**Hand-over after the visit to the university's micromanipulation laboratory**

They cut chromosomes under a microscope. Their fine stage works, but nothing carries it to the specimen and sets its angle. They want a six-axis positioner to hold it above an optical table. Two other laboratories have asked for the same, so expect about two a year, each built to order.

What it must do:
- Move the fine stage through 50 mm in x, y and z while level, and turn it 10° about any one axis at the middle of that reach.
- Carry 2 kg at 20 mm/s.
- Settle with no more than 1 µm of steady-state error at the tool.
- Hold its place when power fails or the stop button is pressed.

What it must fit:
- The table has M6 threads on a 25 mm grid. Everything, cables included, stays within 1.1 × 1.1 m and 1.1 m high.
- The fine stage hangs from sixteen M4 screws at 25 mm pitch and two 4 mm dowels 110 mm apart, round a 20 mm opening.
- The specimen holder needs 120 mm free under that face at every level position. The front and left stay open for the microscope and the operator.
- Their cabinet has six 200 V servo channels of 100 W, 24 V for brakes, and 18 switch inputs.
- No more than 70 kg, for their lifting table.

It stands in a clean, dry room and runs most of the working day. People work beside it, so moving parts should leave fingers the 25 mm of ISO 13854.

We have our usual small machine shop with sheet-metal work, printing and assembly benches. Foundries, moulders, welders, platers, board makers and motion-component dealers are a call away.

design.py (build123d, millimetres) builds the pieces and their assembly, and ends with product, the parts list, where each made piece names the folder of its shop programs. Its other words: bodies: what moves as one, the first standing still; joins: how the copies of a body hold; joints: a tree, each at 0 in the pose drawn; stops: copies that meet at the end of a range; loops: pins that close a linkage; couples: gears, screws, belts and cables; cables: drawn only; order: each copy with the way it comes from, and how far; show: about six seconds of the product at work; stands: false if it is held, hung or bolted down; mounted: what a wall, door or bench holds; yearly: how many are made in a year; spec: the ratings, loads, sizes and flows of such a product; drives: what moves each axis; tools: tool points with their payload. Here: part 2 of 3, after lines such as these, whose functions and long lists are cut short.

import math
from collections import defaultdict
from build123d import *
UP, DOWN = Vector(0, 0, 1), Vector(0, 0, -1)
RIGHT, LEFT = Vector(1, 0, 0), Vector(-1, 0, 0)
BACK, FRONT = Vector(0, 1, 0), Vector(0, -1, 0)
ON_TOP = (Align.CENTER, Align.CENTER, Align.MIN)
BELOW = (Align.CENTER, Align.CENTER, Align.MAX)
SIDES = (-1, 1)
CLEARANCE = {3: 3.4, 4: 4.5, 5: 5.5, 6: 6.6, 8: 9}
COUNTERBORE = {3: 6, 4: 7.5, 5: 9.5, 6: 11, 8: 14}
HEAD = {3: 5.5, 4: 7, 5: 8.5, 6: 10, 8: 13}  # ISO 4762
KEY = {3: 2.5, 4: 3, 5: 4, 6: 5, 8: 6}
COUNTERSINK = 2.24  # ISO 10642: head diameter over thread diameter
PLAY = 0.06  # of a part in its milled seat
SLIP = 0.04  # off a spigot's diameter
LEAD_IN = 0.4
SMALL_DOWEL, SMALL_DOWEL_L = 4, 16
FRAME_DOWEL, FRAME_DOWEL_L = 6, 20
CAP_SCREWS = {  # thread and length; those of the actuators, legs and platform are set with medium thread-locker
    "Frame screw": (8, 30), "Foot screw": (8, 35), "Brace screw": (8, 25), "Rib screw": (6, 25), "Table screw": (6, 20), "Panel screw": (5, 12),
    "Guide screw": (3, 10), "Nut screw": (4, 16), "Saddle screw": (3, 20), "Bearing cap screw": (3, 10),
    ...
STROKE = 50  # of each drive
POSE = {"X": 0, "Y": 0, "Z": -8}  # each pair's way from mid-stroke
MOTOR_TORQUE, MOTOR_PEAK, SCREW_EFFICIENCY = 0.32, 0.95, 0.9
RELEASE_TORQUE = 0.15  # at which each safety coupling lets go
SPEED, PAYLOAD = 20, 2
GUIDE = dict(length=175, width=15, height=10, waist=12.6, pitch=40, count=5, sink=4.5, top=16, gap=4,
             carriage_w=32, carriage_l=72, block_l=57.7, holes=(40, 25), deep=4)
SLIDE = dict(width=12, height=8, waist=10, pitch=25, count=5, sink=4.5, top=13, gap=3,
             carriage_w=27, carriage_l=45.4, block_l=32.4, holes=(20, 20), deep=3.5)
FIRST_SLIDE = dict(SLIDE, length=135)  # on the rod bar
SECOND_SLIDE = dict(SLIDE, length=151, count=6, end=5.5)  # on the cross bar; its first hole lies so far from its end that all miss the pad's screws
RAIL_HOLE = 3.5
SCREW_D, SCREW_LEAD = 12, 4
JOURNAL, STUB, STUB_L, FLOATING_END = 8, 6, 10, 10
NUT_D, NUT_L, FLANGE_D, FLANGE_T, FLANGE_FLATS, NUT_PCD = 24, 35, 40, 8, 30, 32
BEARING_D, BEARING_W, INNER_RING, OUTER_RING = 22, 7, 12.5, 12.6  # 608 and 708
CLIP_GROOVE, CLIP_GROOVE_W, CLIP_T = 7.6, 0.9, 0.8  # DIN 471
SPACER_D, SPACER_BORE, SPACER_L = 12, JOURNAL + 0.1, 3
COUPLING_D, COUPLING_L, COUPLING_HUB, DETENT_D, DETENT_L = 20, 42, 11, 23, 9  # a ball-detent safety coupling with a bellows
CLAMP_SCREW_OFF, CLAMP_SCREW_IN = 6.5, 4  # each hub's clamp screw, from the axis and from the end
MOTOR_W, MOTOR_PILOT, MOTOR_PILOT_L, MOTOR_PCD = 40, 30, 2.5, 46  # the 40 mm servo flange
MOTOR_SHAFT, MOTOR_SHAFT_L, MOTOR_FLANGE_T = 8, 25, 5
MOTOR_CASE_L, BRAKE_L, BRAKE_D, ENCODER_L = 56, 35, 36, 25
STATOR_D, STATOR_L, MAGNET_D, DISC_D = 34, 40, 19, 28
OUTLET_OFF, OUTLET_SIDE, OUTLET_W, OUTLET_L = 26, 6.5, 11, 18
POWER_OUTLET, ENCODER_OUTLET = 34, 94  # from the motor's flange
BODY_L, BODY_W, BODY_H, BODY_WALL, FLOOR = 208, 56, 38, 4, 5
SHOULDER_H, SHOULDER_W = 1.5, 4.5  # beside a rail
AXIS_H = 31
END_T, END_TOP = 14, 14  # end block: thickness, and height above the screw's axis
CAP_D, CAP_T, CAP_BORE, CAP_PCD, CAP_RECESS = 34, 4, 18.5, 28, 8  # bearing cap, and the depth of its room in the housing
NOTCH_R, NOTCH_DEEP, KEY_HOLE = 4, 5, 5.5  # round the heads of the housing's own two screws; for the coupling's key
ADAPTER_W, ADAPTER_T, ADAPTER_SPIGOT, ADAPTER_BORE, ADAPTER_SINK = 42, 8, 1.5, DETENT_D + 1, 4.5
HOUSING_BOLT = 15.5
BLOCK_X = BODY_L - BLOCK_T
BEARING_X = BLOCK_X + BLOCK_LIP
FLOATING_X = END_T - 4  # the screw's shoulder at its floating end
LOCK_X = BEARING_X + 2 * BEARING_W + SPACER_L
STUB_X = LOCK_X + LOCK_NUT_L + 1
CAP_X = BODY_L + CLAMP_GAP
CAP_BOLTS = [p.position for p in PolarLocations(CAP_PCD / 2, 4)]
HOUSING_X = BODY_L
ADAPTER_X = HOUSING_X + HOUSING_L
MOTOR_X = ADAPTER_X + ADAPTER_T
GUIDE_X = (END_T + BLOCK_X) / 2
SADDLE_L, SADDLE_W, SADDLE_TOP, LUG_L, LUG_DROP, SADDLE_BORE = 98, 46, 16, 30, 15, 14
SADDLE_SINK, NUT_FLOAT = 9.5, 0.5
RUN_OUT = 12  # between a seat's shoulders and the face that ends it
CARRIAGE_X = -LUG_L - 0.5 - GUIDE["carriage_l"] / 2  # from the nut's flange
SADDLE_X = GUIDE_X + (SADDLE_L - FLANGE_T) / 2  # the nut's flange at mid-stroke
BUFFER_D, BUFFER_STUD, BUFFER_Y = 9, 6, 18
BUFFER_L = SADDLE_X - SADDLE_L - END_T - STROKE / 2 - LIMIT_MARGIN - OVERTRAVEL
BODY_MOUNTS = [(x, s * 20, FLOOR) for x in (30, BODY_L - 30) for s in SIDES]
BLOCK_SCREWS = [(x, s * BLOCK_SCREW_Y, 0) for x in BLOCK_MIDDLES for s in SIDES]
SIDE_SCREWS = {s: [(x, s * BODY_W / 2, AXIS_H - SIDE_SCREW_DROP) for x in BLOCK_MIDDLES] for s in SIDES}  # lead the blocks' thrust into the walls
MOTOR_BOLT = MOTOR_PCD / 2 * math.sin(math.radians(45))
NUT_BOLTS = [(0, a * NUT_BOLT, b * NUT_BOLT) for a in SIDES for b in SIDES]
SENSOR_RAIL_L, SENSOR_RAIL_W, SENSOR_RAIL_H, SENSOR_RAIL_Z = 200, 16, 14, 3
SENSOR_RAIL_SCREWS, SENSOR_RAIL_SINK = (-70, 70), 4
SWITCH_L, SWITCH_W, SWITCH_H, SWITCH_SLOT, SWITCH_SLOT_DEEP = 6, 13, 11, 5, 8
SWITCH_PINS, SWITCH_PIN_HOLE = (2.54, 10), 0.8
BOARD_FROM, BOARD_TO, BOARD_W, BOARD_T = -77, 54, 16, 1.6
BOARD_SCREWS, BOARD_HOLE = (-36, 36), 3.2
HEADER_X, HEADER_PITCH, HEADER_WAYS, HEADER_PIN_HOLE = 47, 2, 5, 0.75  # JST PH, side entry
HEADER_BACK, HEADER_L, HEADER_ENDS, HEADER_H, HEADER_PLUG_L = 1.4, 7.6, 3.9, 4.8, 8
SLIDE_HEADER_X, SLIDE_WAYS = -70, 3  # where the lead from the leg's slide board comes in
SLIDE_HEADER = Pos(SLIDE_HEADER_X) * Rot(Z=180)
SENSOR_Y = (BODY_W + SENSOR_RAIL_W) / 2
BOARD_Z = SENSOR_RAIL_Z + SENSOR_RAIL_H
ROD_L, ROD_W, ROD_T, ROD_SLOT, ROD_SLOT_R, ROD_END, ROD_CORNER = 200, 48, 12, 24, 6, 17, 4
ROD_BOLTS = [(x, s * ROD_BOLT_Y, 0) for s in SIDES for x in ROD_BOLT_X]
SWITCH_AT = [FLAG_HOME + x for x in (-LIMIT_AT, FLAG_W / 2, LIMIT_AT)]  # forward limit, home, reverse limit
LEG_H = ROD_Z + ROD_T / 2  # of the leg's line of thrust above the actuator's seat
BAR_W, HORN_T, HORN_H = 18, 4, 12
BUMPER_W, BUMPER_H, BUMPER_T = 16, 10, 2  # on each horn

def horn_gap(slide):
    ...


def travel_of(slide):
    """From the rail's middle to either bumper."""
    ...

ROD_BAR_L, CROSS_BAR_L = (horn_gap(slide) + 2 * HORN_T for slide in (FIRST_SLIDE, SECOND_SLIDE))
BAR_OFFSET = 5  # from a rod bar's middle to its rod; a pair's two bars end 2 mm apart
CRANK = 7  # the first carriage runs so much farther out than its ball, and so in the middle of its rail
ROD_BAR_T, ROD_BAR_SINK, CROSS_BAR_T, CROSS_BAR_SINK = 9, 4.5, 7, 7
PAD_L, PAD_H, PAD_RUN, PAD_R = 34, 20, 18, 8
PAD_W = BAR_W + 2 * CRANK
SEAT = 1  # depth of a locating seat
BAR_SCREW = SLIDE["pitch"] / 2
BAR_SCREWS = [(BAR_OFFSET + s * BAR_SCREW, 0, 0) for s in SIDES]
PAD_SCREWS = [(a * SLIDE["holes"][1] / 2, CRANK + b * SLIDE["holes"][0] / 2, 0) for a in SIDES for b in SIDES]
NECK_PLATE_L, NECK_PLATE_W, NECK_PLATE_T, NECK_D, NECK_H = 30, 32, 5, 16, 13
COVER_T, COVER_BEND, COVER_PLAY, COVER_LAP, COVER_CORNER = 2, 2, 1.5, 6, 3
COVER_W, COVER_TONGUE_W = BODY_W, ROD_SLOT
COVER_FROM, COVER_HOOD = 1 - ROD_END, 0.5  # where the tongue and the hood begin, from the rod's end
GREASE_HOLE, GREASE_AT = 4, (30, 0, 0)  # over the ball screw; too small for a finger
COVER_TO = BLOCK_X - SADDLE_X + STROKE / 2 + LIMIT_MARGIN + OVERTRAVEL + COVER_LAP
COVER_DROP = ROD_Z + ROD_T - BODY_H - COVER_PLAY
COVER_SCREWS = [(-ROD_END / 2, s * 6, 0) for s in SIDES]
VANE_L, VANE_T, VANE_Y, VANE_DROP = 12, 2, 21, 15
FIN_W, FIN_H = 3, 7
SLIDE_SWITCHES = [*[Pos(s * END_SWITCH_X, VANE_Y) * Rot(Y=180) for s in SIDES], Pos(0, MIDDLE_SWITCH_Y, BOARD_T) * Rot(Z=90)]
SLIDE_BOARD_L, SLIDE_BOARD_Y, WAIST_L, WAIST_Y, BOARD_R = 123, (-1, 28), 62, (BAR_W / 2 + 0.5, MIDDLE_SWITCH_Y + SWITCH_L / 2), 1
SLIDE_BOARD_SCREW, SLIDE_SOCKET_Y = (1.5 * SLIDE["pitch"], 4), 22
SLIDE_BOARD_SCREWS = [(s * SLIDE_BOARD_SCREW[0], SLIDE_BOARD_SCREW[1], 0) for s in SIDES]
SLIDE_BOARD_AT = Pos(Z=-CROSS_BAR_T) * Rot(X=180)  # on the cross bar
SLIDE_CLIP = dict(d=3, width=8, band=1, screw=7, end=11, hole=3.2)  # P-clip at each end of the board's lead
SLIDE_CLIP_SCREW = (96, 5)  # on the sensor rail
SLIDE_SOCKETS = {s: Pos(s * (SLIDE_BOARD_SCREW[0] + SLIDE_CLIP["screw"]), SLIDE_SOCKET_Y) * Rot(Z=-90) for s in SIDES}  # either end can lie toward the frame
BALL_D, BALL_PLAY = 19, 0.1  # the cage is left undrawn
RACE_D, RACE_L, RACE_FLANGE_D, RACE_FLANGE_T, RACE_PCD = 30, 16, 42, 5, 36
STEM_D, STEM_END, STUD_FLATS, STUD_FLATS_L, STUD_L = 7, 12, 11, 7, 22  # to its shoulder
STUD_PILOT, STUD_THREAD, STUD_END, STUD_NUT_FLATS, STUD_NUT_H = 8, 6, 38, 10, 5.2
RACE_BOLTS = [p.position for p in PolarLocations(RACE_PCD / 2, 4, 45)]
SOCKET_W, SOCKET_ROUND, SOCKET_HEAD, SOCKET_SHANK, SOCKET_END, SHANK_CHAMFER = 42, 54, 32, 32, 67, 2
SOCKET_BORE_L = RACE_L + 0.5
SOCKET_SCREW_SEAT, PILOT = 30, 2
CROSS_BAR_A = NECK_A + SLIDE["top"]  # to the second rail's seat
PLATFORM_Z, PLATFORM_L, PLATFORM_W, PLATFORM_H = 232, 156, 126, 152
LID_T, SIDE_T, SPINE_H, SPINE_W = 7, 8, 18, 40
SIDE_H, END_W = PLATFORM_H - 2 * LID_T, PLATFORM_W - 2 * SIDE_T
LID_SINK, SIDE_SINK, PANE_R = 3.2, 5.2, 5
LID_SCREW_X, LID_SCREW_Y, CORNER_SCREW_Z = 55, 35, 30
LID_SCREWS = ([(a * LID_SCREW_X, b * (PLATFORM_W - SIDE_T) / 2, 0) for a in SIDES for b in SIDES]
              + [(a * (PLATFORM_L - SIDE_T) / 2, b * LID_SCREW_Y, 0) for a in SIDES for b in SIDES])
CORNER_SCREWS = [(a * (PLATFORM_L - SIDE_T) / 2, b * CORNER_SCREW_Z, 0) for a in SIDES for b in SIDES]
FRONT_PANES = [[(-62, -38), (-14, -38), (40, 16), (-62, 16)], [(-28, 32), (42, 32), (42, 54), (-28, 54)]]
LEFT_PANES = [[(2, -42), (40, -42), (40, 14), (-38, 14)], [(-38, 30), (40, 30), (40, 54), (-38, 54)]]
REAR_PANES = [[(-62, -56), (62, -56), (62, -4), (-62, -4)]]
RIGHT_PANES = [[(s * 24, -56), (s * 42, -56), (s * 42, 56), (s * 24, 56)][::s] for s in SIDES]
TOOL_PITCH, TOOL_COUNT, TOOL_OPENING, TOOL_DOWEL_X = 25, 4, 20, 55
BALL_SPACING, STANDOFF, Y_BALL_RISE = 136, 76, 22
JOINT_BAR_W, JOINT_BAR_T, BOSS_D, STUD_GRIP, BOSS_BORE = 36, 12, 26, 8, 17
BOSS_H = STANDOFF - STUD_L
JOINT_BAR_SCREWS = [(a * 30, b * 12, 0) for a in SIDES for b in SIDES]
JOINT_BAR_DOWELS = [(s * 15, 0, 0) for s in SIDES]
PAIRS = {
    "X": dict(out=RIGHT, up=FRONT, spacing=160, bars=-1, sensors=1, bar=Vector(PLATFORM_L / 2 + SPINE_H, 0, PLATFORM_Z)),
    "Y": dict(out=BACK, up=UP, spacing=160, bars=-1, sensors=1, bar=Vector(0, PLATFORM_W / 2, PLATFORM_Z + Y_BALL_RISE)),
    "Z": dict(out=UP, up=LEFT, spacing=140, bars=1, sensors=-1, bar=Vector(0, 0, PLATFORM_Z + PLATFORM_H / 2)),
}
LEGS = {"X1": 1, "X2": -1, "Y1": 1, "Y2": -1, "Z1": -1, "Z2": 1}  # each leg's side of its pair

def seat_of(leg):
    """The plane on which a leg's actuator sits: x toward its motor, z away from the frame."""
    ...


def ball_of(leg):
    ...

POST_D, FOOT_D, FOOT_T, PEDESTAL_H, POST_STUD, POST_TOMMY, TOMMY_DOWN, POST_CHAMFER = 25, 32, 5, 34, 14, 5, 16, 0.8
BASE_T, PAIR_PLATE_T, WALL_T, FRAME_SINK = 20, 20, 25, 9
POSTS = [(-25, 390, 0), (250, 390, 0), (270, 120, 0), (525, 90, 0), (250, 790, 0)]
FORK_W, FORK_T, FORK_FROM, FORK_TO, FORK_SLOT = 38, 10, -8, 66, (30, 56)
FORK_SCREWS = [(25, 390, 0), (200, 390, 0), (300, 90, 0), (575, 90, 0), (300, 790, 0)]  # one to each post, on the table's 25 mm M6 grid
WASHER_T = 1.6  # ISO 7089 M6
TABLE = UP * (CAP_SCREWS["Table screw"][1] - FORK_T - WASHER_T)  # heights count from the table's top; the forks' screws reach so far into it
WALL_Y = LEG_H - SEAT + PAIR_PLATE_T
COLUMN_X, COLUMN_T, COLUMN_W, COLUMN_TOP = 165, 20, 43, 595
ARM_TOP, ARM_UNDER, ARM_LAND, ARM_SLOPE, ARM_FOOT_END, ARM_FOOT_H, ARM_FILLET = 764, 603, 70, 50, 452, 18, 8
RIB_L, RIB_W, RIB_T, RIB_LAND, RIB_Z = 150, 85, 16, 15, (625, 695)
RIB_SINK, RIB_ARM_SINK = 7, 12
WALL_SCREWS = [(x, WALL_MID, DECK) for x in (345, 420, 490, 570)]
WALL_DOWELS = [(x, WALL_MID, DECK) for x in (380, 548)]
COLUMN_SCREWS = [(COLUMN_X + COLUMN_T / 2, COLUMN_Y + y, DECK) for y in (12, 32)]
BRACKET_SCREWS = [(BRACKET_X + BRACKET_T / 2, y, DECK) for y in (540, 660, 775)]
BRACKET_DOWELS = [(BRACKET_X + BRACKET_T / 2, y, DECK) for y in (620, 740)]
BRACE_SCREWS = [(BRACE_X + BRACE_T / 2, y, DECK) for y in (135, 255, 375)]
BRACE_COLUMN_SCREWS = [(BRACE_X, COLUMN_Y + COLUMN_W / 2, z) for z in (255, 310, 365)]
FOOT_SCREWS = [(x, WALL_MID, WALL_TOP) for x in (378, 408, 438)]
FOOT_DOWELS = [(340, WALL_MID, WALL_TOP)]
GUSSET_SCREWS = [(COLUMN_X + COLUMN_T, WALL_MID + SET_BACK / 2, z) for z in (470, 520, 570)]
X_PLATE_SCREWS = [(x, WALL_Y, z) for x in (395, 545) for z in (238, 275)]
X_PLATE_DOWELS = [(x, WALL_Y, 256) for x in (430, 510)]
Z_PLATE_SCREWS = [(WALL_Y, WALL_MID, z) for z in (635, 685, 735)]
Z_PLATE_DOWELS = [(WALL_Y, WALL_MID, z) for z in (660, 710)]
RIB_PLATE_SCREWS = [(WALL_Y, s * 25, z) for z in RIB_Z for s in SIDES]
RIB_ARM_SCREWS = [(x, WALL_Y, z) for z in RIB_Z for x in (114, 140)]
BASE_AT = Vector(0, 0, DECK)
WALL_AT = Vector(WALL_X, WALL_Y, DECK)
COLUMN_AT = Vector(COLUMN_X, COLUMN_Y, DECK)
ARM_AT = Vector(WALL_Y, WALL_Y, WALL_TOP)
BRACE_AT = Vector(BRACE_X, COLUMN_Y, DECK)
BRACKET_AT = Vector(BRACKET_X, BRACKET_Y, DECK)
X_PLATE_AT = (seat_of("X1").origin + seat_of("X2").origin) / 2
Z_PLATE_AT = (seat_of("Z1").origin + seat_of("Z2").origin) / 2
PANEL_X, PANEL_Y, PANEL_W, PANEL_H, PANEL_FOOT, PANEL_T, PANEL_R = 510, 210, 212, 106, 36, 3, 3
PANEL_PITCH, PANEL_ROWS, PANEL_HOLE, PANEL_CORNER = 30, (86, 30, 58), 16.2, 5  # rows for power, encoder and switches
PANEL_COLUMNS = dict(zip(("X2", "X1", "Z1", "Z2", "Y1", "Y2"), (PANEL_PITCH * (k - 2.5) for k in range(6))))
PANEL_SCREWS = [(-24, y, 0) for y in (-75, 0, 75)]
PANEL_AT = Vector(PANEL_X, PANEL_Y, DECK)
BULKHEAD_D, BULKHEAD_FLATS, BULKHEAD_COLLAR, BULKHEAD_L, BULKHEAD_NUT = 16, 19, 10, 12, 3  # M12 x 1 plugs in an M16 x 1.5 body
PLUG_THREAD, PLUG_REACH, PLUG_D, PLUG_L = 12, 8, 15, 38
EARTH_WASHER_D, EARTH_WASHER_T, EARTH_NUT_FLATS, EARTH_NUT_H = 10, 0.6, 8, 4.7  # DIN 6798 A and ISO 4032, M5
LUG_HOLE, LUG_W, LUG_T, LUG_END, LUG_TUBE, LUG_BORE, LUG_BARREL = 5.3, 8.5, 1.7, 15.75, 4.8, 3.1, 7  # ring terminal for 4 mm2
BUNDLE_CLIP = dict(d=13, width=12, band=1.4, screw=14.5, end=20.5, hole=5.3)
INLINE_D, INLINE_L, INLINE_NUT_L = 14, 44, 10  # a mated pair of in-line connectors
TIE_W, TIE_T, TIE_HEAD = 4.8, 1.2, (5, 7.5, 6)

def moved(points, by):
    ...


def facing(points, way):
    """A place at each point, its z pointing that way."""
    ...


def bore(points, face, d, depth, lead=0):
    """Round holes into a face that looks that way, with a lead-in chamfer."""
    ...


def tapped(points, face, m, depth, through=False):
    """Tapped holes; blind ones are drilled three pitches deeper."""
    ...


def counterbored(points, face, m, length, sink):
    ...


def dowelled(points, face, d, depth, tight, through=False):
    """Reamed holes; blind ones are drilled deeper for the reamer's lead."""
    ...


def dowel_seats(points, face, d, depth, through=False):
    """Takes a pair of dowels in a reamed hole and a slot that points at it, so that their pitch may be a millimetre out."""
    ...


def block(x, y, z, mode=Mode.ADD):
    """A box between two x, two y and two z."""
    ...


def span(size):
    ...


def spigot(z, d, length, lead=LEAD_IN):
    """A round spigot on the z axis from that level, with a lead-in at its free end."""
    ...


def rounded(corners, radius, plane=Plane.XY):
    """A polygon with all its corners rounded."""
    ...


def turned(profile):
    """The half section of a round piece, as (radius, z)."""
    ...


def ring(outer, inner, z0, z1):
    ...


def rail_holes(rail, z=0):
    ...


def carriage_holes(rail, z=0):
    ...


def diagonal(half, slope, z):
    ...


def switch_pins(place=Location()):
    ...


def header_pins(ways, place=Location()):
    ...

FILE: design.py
# ================================================================ leg
def make_rod():
    with BuildPart() as rod:
        with BuildSketch():
            Rectangle(ROD_L, ROD_W, align=(Align.MAX, Align.CENTER))
            fillet(vertices().group_by(Axis.X)[-1], ROD_CORNER)
            with Locations((-(SADDLE_L + ROD_END) / 2, 0)):  # the slot ends over the saddle, which closes it to fingers
                RectangleRounded(SADDLE_L - ROD_END, ROD_SLOT, ROD_SLOT_R, mode=Mode.SUBTRACT)
        extrude(amount=ROD_T)
        bore(ROD_BOLTS, DOWN, CLEARANCE[4], ROD_T)
        tapped([(-ROD_L, s * BAR_SCREW, ROD_T / 2) for s in SIDES], LEFT, 4, 10.5)
        tapped(moved(COVER_SCREWS, UP * ROD_T), UP, 3, 7)
    return rod.part


def make_nut_cover():
    """Its tongue lies on the rod. Its hood spans the gap between nut and bearing block at any stroke, with skirts down to the body's walls."""
    outer, inner = COVER_W / 2, COVER_W / 2 - COVER_T
    half = [(inner, 0), (inner, -COVER_DROP), (outer, -COVER_DROP), (outer, COVER_T)]
    with BuildPart() as cover:
        with BuildSketch(Plane.YZ.offset(COVER_HOOD)):
            Polygon(*half, *[(-y, z) for y, z in reversed(half)], align=None)
            fillet(vertices().group_by(Axis.Y)[1], COVER_BEND)
            fillet(vertices().group_by(Axis.Y)[-1], COVER_BEND + COVER_T)
        extrude(amount=COVER_TO - COVER_HOOD)
        fillet(cover.edges().filter_by(Axis.Y).group_by(Axis.Z)[0], COVER_CORNER)
        block((COVER_FROM, COVER_HOOD), span(COVER_TONGUE_W), (0, COVER_T))
        fillet(cover.edges().filter_by(Axis.Z).filter_by_position(Axis.Y, *span(COVER_TONGUE_W + 1)), COVER_CORNER)
        bore(COVER_SCREWS, DOWN, CLEARANCE[3], COVER_T)
        bore([GREASE_AT], DOWN, GREASE_HOLE, COVER_T)
    return cover.part


def rail_seat(slide):
    """Cuts a bar down to the seat of a free slide's rail (z = 0); the horns that stay carry the bumpers."""
    across, gap = span(2 * PAD_W), horn_gap(slide)
    block(span(gap), across, (SHOULDER_H, HORN_H), Mode.SUBTRACT)
    block(span(gap), span(SLIDE["width"] + PLAY), (0, HORN_H), Mode.SUBTRACT)
    for s in SIDES:
        block((s * (gap / 2 - RUN_OUT), s * gap / 2), across, (0, HORN_H), Mode.SUBTRACT)


def make_rod_bar():
    with BuildPart() as bar:
        block(span(ROD_BAR_L), span(BAR_W), (-ROD_BAR_T, HORN_H))
        rail_seat(FIRST_SLIDE)
        for s in SIDES:  # either horn can be the inner one
            block((s * (ROD_BAR_L / 2 - HORN_T), s * ROD_BAR_L / 2), span(FIN_W), (HORN_H, HORN_H + FIN_H))
        block([BAR_OFFSET + x for x in span(ROD_W + PLAY)], span(BAR_W), (-ROD_BAR_T, SEAT - ROD_BAR_T), Mode.SUBTRACT)
        tapped(rail_holes(SLIDE), UP, 3, ROD_BAR_T, through=True)
        counterbored(BAR_SCREWS, UP, 4, ROD_BAR_T, ROD_BAR_SINK)
    return bar.part


def make_cross_bar():
    pad = [CRANK + y for y in span(PAD_W)]
    half = [(CROSS_BAR_L / 2, -BAR_W / 2), (CROSS_BAR_L / 2, BAR_W / 2), (PAD_L / 2 + PAD_RUN, BAR_W / 2), (PAD_L / 2 + 2, pad[1])]
    with BuildPart() as bar:
        with BuildSketch(Plane.XY.offset(-CROSS_BAR_T)):
            Polygon(*half, *[(-x, y) for x, y in reversed(half)], align=None)
            fillet(vertices().filter_by(lambda v: abs(v.X) == half[2][0]), PAD_R)
        extrude(amount=CROSS_BAR_T + HORN_H)
        rail_seat(SECOND_SLIDE)
        block(span(PAD_L), pad, (-PAD_H - SEAT, -CROSS_BAR_T))
        block(span(SLIDE["carriage_w"] + PLAY), pad, (-PAD_H - SEAT, -PAD_H), Mode.SUBTRACT)
        over_pad = [p for p in rail_holes(SECOND_SLIDE) if abs(p[0]) < PAD_L / 2]
        beside_pad = [p for p in rail_holes(SECOND_SLIDE) if p not in over_pad]
        tapped(beside_pad + [(x, -y, 0) for x, y, _ in SLIDE_BOARD_SCREWS], UP, 3, CROSS_BAR_T, through=True)
        tapped(over_pad, UP, 3, 6.5)
        counterbored(moved(PAD_SCREWS, UP * SHOULDER_H), UP, 3, PAD_H + SHOULDER_H, CROSS_BAR_SINK + SHOULDER_H)
    return bar.part


def slide_board_outline():
    """The waist clears the cross bar's pad on one side, and the other leg's rod bar on the other."""
    end, waist, (low, high) = SLIDE_BOARD_L / 2, WAIST_L / 2, SLIDE_BOARD_Y
    half = [(waist, WAIST_Y[0]), (waist, low), (end, low), (end, high), (waist, high), (waist, WAIST_Y[1])]
    return rounded([*half, *[(-x, y) for x, y in reversed(half)]], BOARD_R)


def make_slide_board():
    with BuildPart() as board:
        extrude(slide_board_outline(), amount=BOARD_T, dir=UP)
        bore(SLIDE_BOARD_SCREWS, DOWN, BOARD_HOLE, BOARD_T)
        bore([(pin.X, pin.Y, 0) for place in SLIDE_SWITCHES for pin in switch_pins(place)], DOWN, SWITCH_PIN_HOLE, BOARD_T)
        bore([pin for place in SLIDE_SOCKETS.values() for pin in header_pins(SLIDE_WAYS, place)], DOWN, HEADER_PIN_HOLE, BOARD_T)
    return board.part


def make_neck():
    vane = [y - VANE_Y for y in span(VANE_T)]
    with BuildPart() as neck:
        block(span(NECK_PLATE_L), (vane[0], NECK_PLATE_W / 2), (-SEAT, NECK_PLATE_T))
        block(span(NECK_PLATE_L), span(SLIDE["carriage_w"] + PLAY), (-SEAT, 0), Mode.SUBTRACT)
        block(span(VANE_L), vane, (-VANE_DROP, -SEAT))
        spigot(NECK_PLATE_T, NECK_D - SLIP, NECK_H - NECK_PLATE_T)
        bore(carriage_holes(SLIDE, NECK_PLATE_T), UP, CLEARANCE[3], NECK_PLATE_T)
        tapped([(0, 0, NECK_H)], UP, 6, NECK_H, through=True)
    return neck.part


def make_socket():
    with BuildPart() as socket:
        with BuildSketch():
            Rectangle(SOCKET_W, SOCKET_W)
            Circle(SOCKET_ROUND / 2, mode=Mode.INTERSECT)
        extrude(amount=-SOCKET_HEAD)
        spigot(-SOCKET_HEAD, SOCKET_SHANK, SOCKET_HEAD - SOCKET_END, SHANK_CHAMFER)
        bore([(0, 0, 0)], UP, RACE_D, SOCKET_BORE_L, LEAD_IN)  # H7 for the ball joint's housing
        counterbored([(0, 0, 0)], UP, 6, SOCKET_END, SOCKET_SCREW_SEAT)
        bore([(0, 0, -SOCKET_END)], DOWN, NECK_D, PILOT, LEAD_IN)
        tapped(RACE_BOLTS, UP, 3, 8.5)
    return socket.part


# ================================================================ platform: each plate lies with its outer face on z = 0
def make_joint_bar():
    with BuildPart() as bar:
        with BuildSketch():
            SlotCenterToCenter(BALL_SPACING, JOINT_BAR_W)
        extrude(amount=JOINT_BAR_T)
        bosses = [(s * BALL_SPACING / 2, 0, 0) for s in SIDES]
        with Locations(*bosses):
            Cylinder(BOSS_D / 2, BOSS_H, align=ON_TOP)
        bore(moved(bosses, UP * BOSS_H), UP, STUD_PILOT, PILOT + 0.5, LEAD_IN)
        bore(bosses, DOWN, CLEARANCE[STUD_THREAD], BOSS_H)
        bore(bosses, DOWN, BOSS_BORE, BOSS_H - STUD_GRIP)  # takes the stud's nut and a socket
        bore(JOINT_BAR_SCREWS, DOWN, CLEARANCE[4], JOINT_BAR_T)
        dowelled(JOINT_BAR_DOWELS, DOWN, SMALL_DOWEL, SMALL_DOWEL_L / 2, tight=True)
    return bar.part


def lid():
    """Top or bottom plate; its raised inside locates the four side plates."""
    block(span(PLATFORM_L), span(PLATFORM_W), (-LID_T, 0))
    block(span(PLATFORM_L - 2 * SIDE_T - PLAY), span(END_W - PLAY), (-LID_T - SEAT, -LID_T))
    counterbored(LID_SCREWS, UP, 3, LID_T, LID_SINK)


def side_plate(width, panes, lid_screw):
    block(span(width), span(SIDE_H), (-SIDE_T, 0))
    for pane in panes:
        extrude(rounded(pane, PANE_R), amount=SIDE_T, dir=DOWN, mode=Mode.SUBTRACT)
    for s in SIDES:
        tapped([(a * lid_screw, s * SIDE_H / 2, -SIDE_T / 2) for a in SIDES], BACK * s, 3, 8.5)


def long_side(panes):
    side_plate(PLATFORM_L, panes, LID_SCREW_X)
    counterbored(CORNER_SCREWS, UP, 3, SIDE_T, SIDE_SINK)


def short_side(panes):
    side_plate(END_W, panes, LID_SCREW_Y)
    for s in SIDES:
        tapped([(s * END_W / 2, b * CORNER_SCREW_Z, -SIDE_T / 2) for b in SIDES], RIGHT * s, 3, 8.5)


def joint_bar_holes(place, thickness):
    tapped([(place * Pos(p)).position for p in JOINT_BAR_SCREWS], UP, 4, min(thickness, 10), through=thickness <= 10)
    deep = SMALL_DOWEL_L / 2 + 0.5
    dowel_seats([(place * Pos(p)).position for p in JOINT_BAR_DOWELS], UP, SMALL_DOWEL, min(thickness, deep), through=thickness <= deep)


def make_top_plate():
    with BuildPart() as plate:
        lid()
        joint_bar_holes(Rot(Z=90), LID_T + SEAT)
    return plate.part


def make_tool_plate():
    with BuildPart() as plate:
        lid()
        tapped([p.position for p in GridLocations(TOOL_PITCH, TOOL_PITCH, TOOL_COUNT, TOOL_COUNT)], UP, 4, LID_T + SEAT, through=True)
        dowelled([(s * TOOL_DOWEL_X, 0, 0) for s in SIDES], UP, SMALL_DOWEL, LID_T + SEAT, tight=False, through=True)
        bore([(0, 0, 0)], UP, TOOL_OPENING, LID_T + SEAT, LEAD_IN)
    return plate.part


def make_front_plate():
    with BuildPart() as plate:
        long_side(FRONT_PANES)
    return plate.part


def make_rear_plate():
    with BuildPart() as plate:
        long_side(REAR_PANES)
        joint_bar_holes(Pos(Y=Y_BALL_RISE), SIDE_T)
    return plate.part


def make_left_plate():
    with BuildPart() as plate:
        short_side(LEFT_PANES)
    return plate.part


def make_right_plate():
    with BuildPart() as plate:
        short_side(RIGHT_PANES)
        with BuildSketch():
            RectangleRounded(SPINE_W, BALL_SPACING - JOINT_BAR_W, PANE_R)
        extrude(amount=SPINE_H)
        joint_bar_holes(Pos(Z=SPINE_H) * Rot(Z=90), SPINE_H + SIDE_T)
    return plate.part


# ================================================================ bought parts
def hex_socket(z, flats, depth):
    with BuildSketch(Plane.XY.offset(z)) as key:
        RegularPolygon(flats / 2, 6, major_radius=False)
    extrude(key.sketch, amount=-depth, mode=Mode.SUBTRACT)


def shank(m, length):
    return [(0, -length), (0.39 * m, -length), (m / 2, 0.11 * m - length)]


def make_cap_screw(m, length):
    r = HEAD[m] / 2
    with BuildPart() as screw:
        revolve(turned([*shank(m, length), (m / 2, 0), (r, 0), (r, 0.9 * m), (r - 0.1 * m, m), (0, m)]), axis=Axis.Z)
        hex_socket(m, KEY[m], 0.55 * m)
    return screw.part


def make_countersunk_screw(m, length):
    r = COUNTERSINK * m / 2
    with BuildPart() as screw:
        revolve(turned([*shank(m, length), (m / 2, m / 2 - r), (r, 0), (0, 0)]), axis=Axis.Z)
        hex_socket(0, 2.5, 0.44 * m)
    return screw.part


def make_button_screw(m, length):
    r, h = 0.95 * m, 0.55 * m
    with BuildPart() as screw:
        revolve(turned([*shank(m, length), (m / 2, 0), (r, 0), (r, 0.15 * h), (0.75 * r, 0.7 * h), (0.45 * r, h), (0, h)]), axis=Axis.Z)
        hex_socket(h, {3: 2, 4: 2.5, 5: 3}[m], 0.6 * h)
    return screw.part


def make_washer():
    with BuildPart() as washer:
        revolve(ring(12, 6.4, 0, WASHER_T), axis=Axis.Z)
    return washer.part


def make_dowel(d, length):
    with BuildPart() as dowel:
        Cylinder(d / 2, length, align=ON_TOP)
        chamfer(dowel.edges().filter_by(GeomType.CIRCLE), 0.08 * d)
    return dowel.part


def rail_section(rail, play):
    w, n, h = rail["width"] / 2 + play, rail["waist"] / 2 + play, rail["height"]
    half = [(w, -play), (w, h * 0.45), (n, h * 0.58), (n, h * 0.68), (w, h * 0.8), (w, h * 0.95 + play), (w - h * 0.05, h + play)]
    with BuildSketch(Plane.YZ) as section:
        Polygon(*half, *[(-y, z) for y, z in reversed(half)], align=None)
    return section.sketch


def make_rail(rail):
    with BuildPart() as bar:
        extrude(rail_section(rail, 0), amount=rail["length"] / 2, both=True)
        bore(rail_holes(rail, rail["height"]), UP, RAIL_HOLE, rail["height"])
        bore(rail_holes(rail, rail["height"]), UP, COUNTERBORE[3], rail["sink"])
    return bar.part


def make_carriage(rail):
    with BuildPart() as carriage:
        block(span(rail["block_l"]), span(rail["carriage_w"]), (rail["gap"], rail["top"]))
        chamfer(carriage.edges().filter_by(Axis.X).group_by(Axis.Z)[-1], 0.3)
        block(span(rail["carriage_l"]), span(rail["carriage_w"] - 1), (rail["gap"], rail["top"] - 0.5))  # end caps with wipers
        extrude(rail_section(rail, 0.15), amount=rail["carriage_l"], both=True, mode=Mode.SUBTRACT)
        bore(carriage_holes(rail, rail["top"]), UP, 3, rail["deep"])
    return carriage.part


def make_ball_screw():
    """Along z, measured like the actuator's x."""
    j, r, groove = JOURNAL / 2, SCREW_D / 2, FLOATING_X - BEARING_W
    start, end = FLOATING_X - FLOATING_END, STUB_X + STUB_L
    with BuildPart() as screw:
        revolve(turned([(0, start), (j - LEAD_IN, start), (j, start + LEAD_IN), (j, groove - CLIP_GROOVE_W), (CLIP_GROOVE / 2, groove - CLIP_GROOVE_W),
                        (CLIP_GROOVE / 2, groove), (j, groove), (j, FLOATING_X), (r, FLOATING_X), (r, BEARING_X), (j, BEARING_X),
                        (j, STUB_X - LEAD_IN), (j - LEAD_IN, STUB_X), (STUB / 2, STUB_X), (STUB / 2, end - LEAD_IN), (STUB / 2 - LEAD_IN, end), (0, end)]), axis=Axis.Z)
    return screw.part


def make_ball_nut():
    with BuildPart() as nut:
        with BuildSketch():
            Circle(FLANGE_D / 2)
            Rectangle(FLANGE_D, FLANGE_FLATS, mode=Mode.INTERSECT)
        extrude(amount=FLANGE_T)
        spigot(0, NUT_D - SLIP, FLANGE_T - NUT_L, 0.8)
        bore([(0, 0, FLANGE_T)], UP, SCREW_D, NUT_L)
        bore([(y, z, FLANGE_T) for _, y, z in NUT_BOLTS] + [(s * NUT_PCD / 2, 0, FLANGE_T) for s in SIDES], UP, CLEARANCE[4], FLANGE_T)
    return nut.part


def make_inner_ring():
    with BuildPart() as inner:
        revolve(ring(INNER_RING, JOURNAL, 0, BEARING_W), axis=Axis.Z)
    return inner.part


def make_outer_ring():
    """With the balls and shields, which stand back from the ring's faces."""
    with BuildPart() as outer:
        revolve(ring(BEARING_D, OUTER_RING, 0, BEARING_W), axis=Axis.Z)
        chamfer(outer.edges().filter_by(GeomType.CIRCLE).group_by(SortBy.RADIUS)[-1], 0.3)
        bore([(0, 0, 0)], DOWN, CAP_BORE, 0.3)
        bore([(0, 0, BEARING_W)], UP, CAP_BORE, 0.3)
    return outer.part


def make_circlip():
    r = CLIP_GROOVE / 2
    with BuildPart() as clip:
        with BuildSketch():
            with Locations((0, 0.3)):
                Circle(r + 1.2)
            with Locations((0, -r - 1)):
                RectangleRounded(6.6, 4, 1)
            Circle(r, mode=Mode.SUBTRACT)
            Rectangle(1.8, 3 * r, align=(Align.CENTER, Align.MAX), mode=Mode.SUBTRACT)
            with Locations(*[(s * 2.1, -r - 1.6) for s in SIDES]):
                Circle(0.6, mode=Mode.SUBTRACT)
        extrude(amount=CLIP_T)
    return clip.part


def make_nut(thread_d, flats, height):
    with BuildPart() as nut:
        with BuildSketch():
            RegularPolygon(flats / 2, 6, major_radius=False)
            Circle(thread_d / 2, mode=Mode.SUBTRACT)
        extrude(amount=height)
    return nut.part


def make_coupling():
    """From the screw's end: clamp hub, detent ring, bellows, clamp hub."""
    bellows, slit = COUPLING_HUB + DETENT_L, 2 * CLAMP_SCREW_IN
    with BuildPart() as coupling:
        Cylinder(COUPLING_D / 2, COUPLING_L, align=ON_TOP)
        revolve(ring(DETENT_D, COUPLING_D, COUPLING_HUB, bellows), axis=Axis.Z)
        for z in range(bellows + 1, COUPLING_L - COUPLING_HUB, 2):
            revolve(ring(COUPLING_D, COUPLING_D - 5, z, z + 1), axis=Axis.Z, mode=Mode.SUBTRACT)
        bore([(0, 0, 0)], DOWN, STUB, COUPLING_HUB, LEAD_IN)
        bore([(0, 0, COUPLING_L)], UP, MOTOR_SHAFT, COUPLING_L - bellows, LEAD_IN)
        for z in (0, COUPLING_L - slit):  # each hub's slit and the head of its clamp screw
            block((0, COUPLING_D / 2), span(0.8), (z, z + slit), Mode.SUBTRACT)
            bore([(CLAMP_SCREW_OFF, COUPLING_D / 2, z + CLAMP_SCREW_IN)], BACK, 4.6, 5)
    return coupling.part


def motor_outline(z):
    with BuildSketch(Plane.XY.offset(z)) as outline:
        Rectangle(MOTOR_W, MOTOR_W)
        chamfer(outline.vertices(), 7)
        with GridLocations(2 * MOTOR_BOLT, 2 * MOTOR_BOLT, 2, 2):
            Circle(4, mode=Mode.SUBTRACT)
    return outline.sketch


def outlet(z, side):
    """Where a lead leaves the motor, toward its flange."""
    with Locations((OUTLET_OFF - 1.5, side * OUTLET_SIDE, z)):
        Box(OUTLET_W + 1, OUTLET_W, OUTLET_L, align=ON_TOP)


def make_motor_case():
    with BuildPart() as case:
        with BuildSketch():
            RectangleRounded(MOTOR_W, MOTOR_W, 3)
        extrude(amount=MOTOR_FLANGE_T)
        extrude(motor_outline(MOTOR_FLANGE_T), amount=MOTOR_CASE_L - MOTOR_FLANGE_T)
        spigot(0, MOTOR_PILOT - SLIP, -MOTOR_PILOT_L)
        outlet(POWER_OUTLET, -1)
        bore([(0, 0, (MOTOR_CASE_L + STATOR_L) / 2 + 2)], UP, STATOR_D, STATOR_L + 4)
        bore([(0, 0, MOTOR_CASE_L)], UP, MOTOR_SHAFT + 0.1, MOTOR_CASE_L + MOTOR_PILOT_L)
        bore(diagonal(MOTOR_BOLT, 1, 0), DOWN, CLEARANCE[4], MOTOR_FLANGE_T)
    return case.part


def make_motor_stator():
    with BuildPart() as stator:
        revolve(ring(STATOR_D, MAGNET_D + 1, (MOTOR_CASE_L - STATOR_L) / 2, (MOTOR_CASE_L + STATOR_L) / 2), axis=Axis.Z)
    return stator.part


def make_motor_rotor():
    """Shaft, magnets, brake disc and code disc."""
    brake, code = MOTOR_CASE_L + 8, MOTOR_CASE_L + BRAKE_L + 8
    with BuildPart() as rotor:
        spigot(code + 1, MOTOR_SHAFT, -MOTOR_SHAFT_L - code - 1)
        for z, d, length in (((MOTOR_CASE_L - STATOR_L) / 2, MAGNET_D, STATOR_L), (brake, DISC_D, 3), (code, DISC_D, 1)):
            with Locations((0, 0, z)):
                Cylinder(d / 2, length, align=ON_TOP)
    return rotor.part


def make_motor_brake():
    with BuildPart() as brake:
        revolve(ring(BRAKE_D, MOTOR_SHAFT + 1, MOTOR_CASE_L, MOTOR_CASE_L + BRAKE_L), axis=Axis.Z)
        bore([(0, 0, MOTOR_CASE_L + 11.2)], UP, DISC_D + 2, 3.4)
    return brake.part


def make_motor_encoder():
    z = MOTOR_CASE_L + BRAKE_L
    with BuildPart() as encoder:
        extrude(motor_outline(z), amount=ENCODER_L)
        outlet(ENCODER_OUTLET, 1)
        bore([(0, 0, z)], DOWN, DISC_D + 3, ENCODER_L - 8)
    return encoder.part


def make_buffer():
    with BuildPart() as buffer:
        Cylinder(BUFFER_D / 2, BUFFER_L, align=ON_TOP)
        fillet(buffer.edges().sort_by(Axis.Z)[-1], 1)
        spigot(0, 4, -BUFFER_STUD)
    return buffer.part


def pins(points):
    with Locations(*points):
        Cylinder(0.25, BOARD_T + 1.5, align=BELOW)

def make_switch():
    with BuildPart() as switch:
        block(span(SWITCH_L), span(SWITCH_W), (0, SWITCH_H))
        block(span(SWITCH_L), span(SWITCH_SLOT), (SWITCH_H - SWITCH_SLOT_DEEP, SWITCH_H), Mode.SUBTRACT)
        pins(switch_pins())
    return switch.part


def header_width(ways):
    return HEADER_PITCH * (ways - 1) + HEADER_ENDS


def header_tongue(ways, mode):
    mouth = HEADER_L - HEADER_BACK
    block((mouth - 5, mouth), span(header_width(ways) - 1.4), (0.7, HEADER_H - 0.9), mode)
    block((mouth - 5, mouth), span(2), (HEADER_H - 0.9, HEADER_H - 0.4), mode)  # the key


def make_header(ways):
    with BuildPart() as header:
        block((-HEADER_BACK, HEADER_L - HEADER_BACK), span(header_width(ways)), (0, HEADER_H))
        header_tongue(ways, Mode.SUBTRACT)
        pins(header_pins(ways))
    return header.part


def make_header_plug(ways):
    with BuildPart() as plug:
        header_tongue(ways, Mode.ADD)
        block((HEADER_L - HEADER_BACK, HEADER_PLUG_L + 1), span(header_width(ways)), (0.3, HEADER_H))
    return plug.part


def make_bumper():
    with BuildPart() as bumper:
        with BuildSketch():
            RectangleRounded(BUMPER_H, BUMPER_W, 1)
        extrude(amount=BUMPER_T)
    return bumper.part


def make_ball_housing():
    with BuildPart() as housing:
        Cylinder(RACE_FLANGE_D / 2, RACE_FLANGE_T, align=ON_TOP)
        chamfer(housing.edges().sort_by(Axis.Z)[-1], LEAD_IN)
        spigot(0, RACE_D - SLIP, -RACE_L)
        Sphere((BALL_D + BALL_PLAY) / 2, mode=Mode.SUBTRACT)
        bore(RACE_BOLTS, DOWN, CLEARANCE[3], RACE_FLANGE_T)
    return housing.part


def make_ball_stud():
    flats_from = STUD_L - STUD_FLATS_L
    with BuildPart() as stud:
        Sphere(BALL_D / 2)
        revolve(turned([(0, 0), (STEM_D / 2, 0), (STEM_D / 2, STEM_END), (STUD_FLATS / 2 - 0.5, flats_from), (0, flats_from)]), axis=Axis.Z)
        with BuildSketch(Plane.XY.offset(flats_from)):
            RegularPolygon(STUD_FLATS / 2, 6, major_radius=False)
        extrude(amount=STUD_FLATS_L)
        spigot(STUD_L, STUD_PILOT - SLIP, PILOT)
        spigot(STUD_L + PILOT, STUD_THREAD, STUD_END - STUD_L - PILOT)
    return stud.part


def make_bulkhead():
    with BuildPart() as bulkhead:
        with BuildSketch():
            RegularPolygon(BULKHEAD_FLATS / 2, 6, major_radius=False)
        extrude(amount=4)
        spigot(4, BULKHEAD_D, BULKHEAD_COLLAR - 4)
        spigot(0, BULKHEAD_D, -BULKHEAD_L)
        bore([(0, 0, BULKHEAD_COLLAR)], UP, PLUG_THREAD, PLUG_REACH + 1)
        spigot(-BULKHEAD_L, PLUG_THREAD, -PLUG_REACH)  # pins toward the cabinet, whose live leads end in sockets
    return bulkhead.part


def make_plug():
    r = PLUG_D / 2
    with BuildPart() as plug:
        revolve(turned([(0, -PLUG_REACH), (PLUG_THREAD / 2, -PLUG_REACH), (PLUG_THREAD / 2, 0), (r, 0), (r, 9), (r - 1.5, 9), (r - 1.5, 11),
                        (r - 0.5, 11), (r - 0.5, PLUG_L - 12), (4.5, PLUG_L), (0, PLUG_L)]), axis=Axis.Z)
    return plug.part


def make_inline_connector():
    """The coupling nut in the middle, and a moulded body with its strain relief on either side."""
    r, nut, end = INLINE_D / 2, INLINE_NUT_L / 2, INLINE_L / 2
    half = [(r, nut), (r - 1.5, nut), (r - 1.5, nut + 1), (r - 0.5, nut + 1), (r - 0.5, end - 6), (4, end), (0, end)]
    with BuildPart() as connector:
        revolve(turned([*half, *[(radius, -z) for radius, z in reversed(half)]]), axis=Axis.Z)
    return connector.part


def make_cable_tie():
    r = BUNDLE_CLIP["d"] / 2
    with BuildPart() as tie:
        revolve(ring(2 * (r + TIE_T), 2 * r, *span(TIE_W)), axis=Axis.Z)
        block((r, r + TIE_HEAD[0]), span(TIE_HEAD[2]), span(TIE_HEAD[1]))
    return tie.part


def make_cable_clip(size):
    """The cables run along y above the origin; the screw stands at +x."""
    r = size["d"] / 2 + size["band"]
    with BuildPart() as clip:
        with BuildSketch(Plane.XZ):
            with Locations((0, r)):
                Circle(r)
            Rectangle(size["end"], 2 * size["band"], align=(Align.MIN, Align.MIN))
            with Locations((0, r)):
                Circle(size["d"] / 2, mode=Mode.SUBTRACT)
        extrude(amount=size["width"] / 2, both=True)
        fillet(clip.edges().filter_by(Axis.Z).group_by(Axis.X)[-1], 0.4 * size["width"])
        bore([(size["screw"], 0, 0)], DOWN, size["hole"], 2 * size["band"])
    return clip.part


def make_earth_washer():
    with BuildPart() as washer:
        with BuildSketch():
            Circle(EARTH_WASHER_D / 2)
            Circle(LUG_HOLE / 2, mode=Mode.SUBTRACT)
            with PolarLocations(EARTH_WASHER_D / 2, 12):
                Rectangle(2.4, 0.5, mode=Mode.SUBTRACT)
        extrude(amount=EARTH_WASHER_T)
    return washer.part


def make_earth_lug():
    """The lead leaves along +x."""
    with BuildPart() as lug:
        with BuildSketch():
            Circle(LUG_W / 2)
            Rectangle(LUG_END - LUG_BARREL, LUG_W, align=(Align.MIN, Align.CENTER))
            Circle(LUG_HOLE / 2, mode=Mode.SUBTRACT)
        extrude(amount=LUG_T)
        with BuildSketch(Plane.YZ.offset(LUG_END - LUG_BARREL)):
            with Locations((0, LUG_TUBE / 2)):
                Circle(LUG_TUBE / 2)
                Circle(LUG_BORE / 2, mode=Mode.SUBTRACT)
        extrude(amount=LUG_BARREL)
    return lug.part


# ================================================================ where each copy goes, on which body, and in what order
PLACES, BODIES = defaultdict(list), defaultdict(list, frame=[])
joins, joints, stops, loops, couples, drives, cables = [], [], [], [], [], [], []
HERE = Location()


def copies(piece, places, body="frame"):
    names = []
    for place in places:
        PLACES[piece].append(Pos(TABLE) * place)
        names.append(f"{piece}-{len(PLACES[piece])}")
    BODIES[body] += names
    return names


def step(names, way, travel):
    return {"put": names, "from": way, "travel": travel}


def fit(piece, places, way, travel, body="frame"):
    return step(copies(piece, places, body), way, travel)


def fasten(piece, on, points, face, lift, body="frame"):
    """Screws or dowels at points of a piece, so far out of the face that looks that way."""
    places = [on * place for place in facing(moved(points, face * lift), face)]
    return fit(piece, places, Plane(places[0]).z_dir, 60, body)


def pressed(step_in, into):
    joins.extend([name, into, "press"] for name in step_in["put"])
    return step_in


def with_dowels(piece, place, *dowels, body="frame"):
    """A piece whose dowels are pressed home on the bench, before it is fitted."""
    name = copies(piece, [place], body)
    return {"group": f"{name[0]} with dowels", "steps": [{"put": name}, *[pressed(pins, name[0]) for pins in dowels]]}


def put_in(group, way, travel):
    return [group, step([f"@{group['group']}"], way, travel)]


def build_frame():
    grip, half = BASE_T - FRAME_SINK, -FRAME_DOWEL_L / 2
    pinned = lambda piece, at, *dowels: with_dowels(piece, Pos(at), *[fasten("Frame dowel", HERE, points, face, half) for points, face in dowels])
    steps = [
        {"put": copies("Base", [Pos(BASE_AT)])},
        *put_in(pinned("Wall", WALL_AT, (WALL_DOWELS, DOWN), (FOOT_DOWELS, UP), (X_PLATE_DOWELS, FRONT)), UP, 30),
        *put_in(pinned("Side bracket", BRACKET_AT, (BRACKET_DOWELS, DOWN)), UP, 30),
        fit("Column", [Pos(COLUMN_AT)], UP, 30),
        fit("Brace", [Pos(BRACE_AT)], RIGHT, 30),
        fasten("Frame screw", HERE, WALL_SCREWS + COLUMN_SCREWS + BRACE_SCREWS + BRACKET_SCREWS, DOWN, grip),
        fasten("Brace screw", HERE, BRACE_COLUMN_SCREWS, LEFT, COLUMN_T - FRAME_SINK),
        *put_in(pinned("Arm", ARM_AT, (Z_PLATE_DOWELS, LEFT)), UP, 220),
        fasten("Foot screw", HERE, FOOT_SCREWS, UP, ARM_FOOT_H),
        fasten("Frame screw", HERE, GUSSET_SCREWS, LEFT, COLUMN_T - FRAME_SINK),
        fit("Z plate", [Pos(Z_PLATE_AT)], LEFT, 30),
        fasten("Frame screw", HERE, Z_PLATE_SCREWS, LEFT, PAIR_PLATE_T - SEAT - FRAME_SINK),
        fit("Arm rib", [Pos(WALL_Y, WALL_Y, z) for z in RIB_Z], FRONT, 200),
        fasten("Rib screw", HERE, RIB_PLATE_SCREWS, LEFT, PAIR_PLATE_T - RIB_SINK),
        fasten("Rib screw", HERE, RIB_ARM_SCREWS, BACK, WALL_T - RIB_ARM_SINK),
        fit("X plate", [Pos(X_PLATE_AT)], FRONT, 30),
        fasten("Frame screw", HERE, X_PLATE_SCREWS, FRONT, PAIR_PLATE_T - FRAME_SINK),
        fit("Connector panel", [Pos(PANEL_AT)], UP, 30),
        fasten("Panel screw", Pos(PANEL_AT), PANEL_SCREWS, UP, PANEL_T),
    ]
    for lead, z in zip(("Power", "Encoder", "Switch"), PANEL_ROWS):
        holes = [(0, y, z) for y in PANEL_COLUMNS.values()]
        steps += [fasten(f"{lead} feed-through", Pos(PANEL_AT), holes, RIGHT, 0), fasten("Feed-through nut", Pos(PANEL_AT), holes, LEFT, PANEL_T)]
    return steps + [fit("Post", [Pos(x, y, PEDESTAL_H) for x, y, _ in POSTS], DOWN, 20), fit("Pedestal", [Pos(x, y) for x, y, _ in POSTS], DOWN, 20)]


def clamp_to_table():
    forks = [Plane(post, Vector(screw) - post, UP) for post, screw in zip(POSTS, FORK_SCREWS)]
    steps = [fit("Clamping fork", [fork.location], fork.x_dir, 40) for fork in forks]
    return steps + [fasten("Fork washer", HERE, FORK_SCREWS, UP, FORK_T), fasten("Table screw", HERE, FORK_SCREWS, UP, FORK_T + WASHER_T)]


def switch_place(leg):
    """The middle of the sensor rail's top, under the switch board."""
    return seat_of(leg).location * Pos(BODY_L / 2, PAIRS[leg[0]]["sensors"] * SENSOR_Y, BOARD_Z)


def screw_place(leg, x):
    """A place on the ball screw's axis, its z toward the motor."""
    return seat_of(leg).location * Pos(x, 0, AXIS_H) * Plane.YZ.location


def cross_bar_place(leg):
    """The middle of the second rail's seat: x along the rail, y away from the pair's middle, z toward the platform."""
    seat = seat_of(leg)
    ball = seat.to_local_coords(ball_of(leg))
    return seat.location * Plane((ball.X + CROSS_BAR_A, ball.Y, LEG_H), UP * LEGS[leg], LEFT).location


def slide_lead_ends(leg):
    """For the lead between a leg's two boards: at each end its socket and its clip. It leaves the cross bar on the frame's side."""
    on_leg, on_rail, end, side = cross_bar_place(leg) * SLIDE_BOARD_AT * Pos(Z=BOARD_T), switch_place(leg), -LEGS[leg], PAIRS[leg[0]]["sensors"]
    (x, y), (rail_x, rail_y), reach = SLIDE_BOARD_SCREW, SLIDE_CLIP_SCREW, SLIDE_CLIP["screw"]
    return ((on_leg * SLIDE_SOCKETS[end], on_leg * Pos(end * (x + reach), y) * Rot(Z=90 + 90 * end)),
            (on_rail * Pos(Z=BOARD_T) * SLIDE_HEADER, on_rail * Pos(-rail_x, side * (rail_y - reach)) * Rot(Z=90 * side)))


def plug_in(piece, place, socket, body="frame"):
    plug = fit(piece, [place], Plane(place).x_dir, 10, body)
    joins.append([*plug["put"], socket, "press"])  # the plug's friction lock, which lets go by hand
    return plug


def clip_on(piece, screw, size, place, body="frame"):
    return [fit(piece, [place], Plane(place).z_dir, 10, body), fasten(screw, place, [(size["screw"], 0, 0)], UP, 2 * size["band"], body)]


def build_actuator(leg):
    seat, side, nut_x = seat_of(leg), PAIRS[leg[0]]["sensors"], SADDLE_X + POSE[leg[0]]
    on, out, up, moving, turning = seat.location, seat.x_dir, seat.z_dir, f"{leg} rod", f"{leg} screw"
    saddle_at, board_at = on * Pos(nut_x, 0, AXIS_H), switch_place(leg)
    rail_at = board_at * Rot(Z=90 - 90 * side)
    at = lambda x: screw_place(leg, x)

    def bearing(kind, x, way):
        outer, inner = copies(f"{kind} outer ring", [at(x)]), copies(f"{kind} inner ring", [at(x)], turning)
        joins.append([*inner, *screw, "press"])  # a light j5 fit, drawn at its nominal size
        return step(outer + inner, way, 60)

    screw, nut = copies("Ball screw", [at(0)], turning), copies("Ball nut", [at(nut_x)], moving)
    end, fixed = copies("End block", [at(0)]), copies("Bearing block", [at(BLOCK_X)])
    coupling, rotor = copies("Coupling", [at(STUB_X)], turning), copies("Motor rotor", [at(MOTOR_X)], turning)
    motor = [name for part in ("case", "stator", "brake", "encoder") for name in copies(f"Motor {part}", [at(MOTOR_X)])]
    clip, board = copies("Circlip", [at(FLOATING_X - BEARING_W - CLIP_T)], turning), copies("Switch board", [board_at])
    switches = copies("Slot switch", [board_at * Pos(x, 0, BOARD_T) for x in SWITCH_AT])
    header_at, (slide_header_at, slide_clip_at) = board_at * Pos(HEADER_X, 0, BOARD_T), slide_lead_ends(leg)[1]
    headers = copies("Board socket", [header_at]) + copies("Slide socket", [slide_header_at])
    steps = [
        {"put": copies("Actuator body", [on])},
        fit("Guide rail", [on * Pos(GUIDE_X, 0, FLOOR)], up, 40),
        fasten("Guide screw", on * Pos(GUIDE_X, 0, FLOOR), rail_holes(GUIDE), UP, GUIDE["height"] - GUIDE["sink"]),
        fit("Guide carriage", [on * Pos(nut_x + CARRIAGE_X, 0, FLOOR)], -out, 140, moving),
        {"group": f"{leg} saddle", "steps": [{"put": copies("Saddle", [saddle_at], moving)}, step(screw + nut, out, 150)]},
        step([f"@{leg} saddle"], up, 40),
        fasten("Saddle screw", saddle_at * Pos(CARRIAGE_X), carriage_holes(GUIDE), UP, SADDLE_TOP - SADDLE_SINK, moving),
        {"group": f"{leg} end", "steps": [{"put": end}, fasten("Buffer", at(END_T), [(BUFFER_Y, 0, 0)], UP, 0)]},
        step([f"@{leg} end"], -out, 40),
        {"group": f"{leg} block", "steps": [{"put": fixed}, fasten("Buffer", at(BLOCK_X), [(BUFFER_Y, 0, 0)], DOWN, 0)]},
        step([f"@{leg} block"], out, 60),
        fasten("Block screw", on, BLOCK_SCREWS, DOWN, 0),
        *[fasten("Side screw", on, SIDE_SCREWS[s], BACK * s, 0) for s in SIDES],
        bearing("Thrust bearing", BEARING_X, out),
        bearing("Thrust bearing", BEARING_X + BEARING_W, out),
        fit("Bearing spacer", [at(LOCK_X - SPACER_L)], out, 30, turning),
        fit("Lock nut", [at(LOCK_X)], out, 30, turning),
        bearing("Floating bearing", FLOATING_X - BEARING_W, -out),
        step(clip, -out, 15),
        # The screw now runs in both bearings. The saddle is wound up to the bearing block, where the nut settles on the screw's axis;
        # its screws, laid in from above, are tightened there through the block.
        {"put": fasten("Nut screw", saddle_at, NUT_BOLTS, RIGHT, FLANGE_T, moving)["put"], "path": [out * (CAP_SCREWS["Nut screw"][1] + 1), up * 40]},
        fit("Bearing cap", [at(CAP_X)], out, 30),
        fasten("Bearing cap screw", at(CAP_X), CAP_BOLTS, UP, CAP_T),
        fit("Coupling housing", [at(HOUSING_X)], out, 30),
        fasten("Housing screw", at(ADAPTER_X), diagonal(HOUSING_BOLT, 1, 0), UP, -NOTCH_DEEP),
        fit("Motor adapter", [at(ADAPTER_X)], out, 10),
        fasten("Adapter screw", at(MOTOR_X), diagonal(HOUSING_BOLT, -1, 0), UP, -ADAPTER_SINK),
        # The coupling is clamped to the motor on the bench, and to the screw through the housing's key hole.
        *put_in({"group": f"{leg} motor", "steps": [{"put": motor + rotor}, step(coupling, -out, 25)]}, out, 50),
        fasten("Motor screw", at(MOTOR_X), diagonal(MOTOR_BOLT, 1, 0), UP, MOTOR_FLANGE_T),
        fit("Sensor rail", [rail_at], seat.y_dir * side, 20),
        fasten("Sensor rail screw", rail_at, [(x, 0, -SENSOR_RAIL_H / 2) for x in SENSOR_RAIL_SCREWS], BACK, SENSOR_RAIL_W / 2 - SENSOR_RAIL_SINK),
        {"group": f"{leg} board", "steps": [{"put": board}, step(switches + headers, up, 10)]},
        step([f"@{leg} board"], up, 40),
        fasten("Board screw", board_at, [(x, 0, 0) for x in BOARD_SCREWS], UP, BOARD_T),
    ]
    plugs = [plug_in("Board plug", header_at, headers[0]), plug_in("Slide plug", slide_header_at, headers[1]),
             *clip_on("Slide lead clip", "Slide board screw", SLIDE_CLIP, slide_clip_at)]
    joins.extend([[*coupling, *screw, "clamp"], [*coupling, *rotor, "clamp"], [*clip, *screw, "snap"], *[[name, *board, "solder"] for name in switches + headers]])
    joints.append({"name": leg, "type": "slide", "on": "frame", "moves": moving, "at": TABLE + at(nut_x).position, "axis": out,
                   "range": [-STROKE / 2 - POSE[leg[0]], STROKE / 2 - POSE[leg[0]]]})
    joints.append({"name": turning, "type": "hinge", "on": "frame", "moves": turning, "at": TABLE + at(BEARING_X).position, "axis": out})
    couples.append({"follows": turning, "drive": leg, "ratio": -360 / SCREW_LEAD, "between": screw + nut, "unit": True})
    thrust = 2 * math.pi * SCREW_EFFICIENCY * 1000 / SCREW_LEAD
    rated, peak = (round(min(torque, RELEASE_TORQUE) * thrust) for torque in (MOTOR_TORQUE, MOTOR_PEAK))
    drives.append({"joint": leg, "by": motor[:1] + rotor, "rated": rated, "peak": peak, "speed": SPEED, "brake": True})
    return [{"group": f"{leg} actuator", "steps": steps}, step([f"@{leg} actuator"], up, 70), fasten("Mount screw", on, BODY_MOUNTS, UP, 0), *plugs]


def free_slide(name, kind, size, on, moves, bar, place, offset):
    """Two bumpers and the rail on a bar, and the carriage, which stands that far from the rail's middle."""
    along, inward = Plane(place).x_dir, Plane(place).z_dir
    rail, carriage = copies(f"{kind} rail", [place], on), copies(f"{kind} carriage", [place * Pos(offset)], moves)
    travel = travel_of(size)
    ends = [round(s * travel - offset, 2) for s in SIDES]
    joints.append({"name": name, "type": "slide", "on": on, "moves": moves, "at": TABLE + (place * Pos(offset, 0, size["top"])).position, "axis": along, "range": ends})
    steps = []
    for s, end in zip(SIDES, ends):
        horn = Plane((s * horn_gap(size) / 2, 0, HORN_H - BUMPER_H / 2 - LEAD_IN), UP, LEFT * s)
        steps.append(fit("Slide bumper", [place * horn.location], along * -s, 10, on))
        joins.append([*steps[-1]["put"], *bar, "glue"])
        stops.append({"joint": name, "at": end, "between": carriage + steps[-1]["put"]})
    steps.append(step(rail + carriage, inward, 20))
    for half in SIDES:  # the carriage is pushed to the other end while a half of the rail is screwed down
        holes = [p for p in rail_holes(size) if (p[0] >= 0) == (half > 0)]
        steps.append({**fasten("Slide screw", place, holes, UP, size["height"] - size["sink"], on), "aside": {carriage[0]: along * (-half * (travel - 1) - offset)}})
    return steps


def fit_slide_board(leg):
    """The board with its switches and sockets; one of its two screws holds the lead's clip as well."""
    place, body, end = cross_bar_place(leg) * SLIDE_BOARD_AT, f"{leg} cross", -LEGS[leg]
    away, (socket_at, clip_at) = Plane(place).z_dir, slide_lead_ends(leg)[0]
    board, switches = copies("Slide board", [place], body), copies("Slot switch", [place * at for at in SLIDE_SWITCHES], body)
    sockets = copies("Slide socket", [place * Pos(Z=BOARD_T) * SLIDE_SOCKETS[s] for s in (end, -end)], body)
    joins.extend([name, *board, "solder"] for name in switches + sockets)
    parts = [{"put": board}, step(switches[:2], -away, 10), step(switches[2:] + sockets, away, 10), plug_in("Slide plug", socket_at, sockets[0], body)]
    return [*put_in({"group": f"{leg} slide board", "steps": parts}, away, 20),
            fasten("Slide board screw", place, [p for p in SLIDE_BOARD_SCREWS if p[0] * end < 0], UP, BOARD_T, body),
            *clip_on("Slide lead clip", "Slide board screw", SLIDE_CLIP, clip_at, body)]
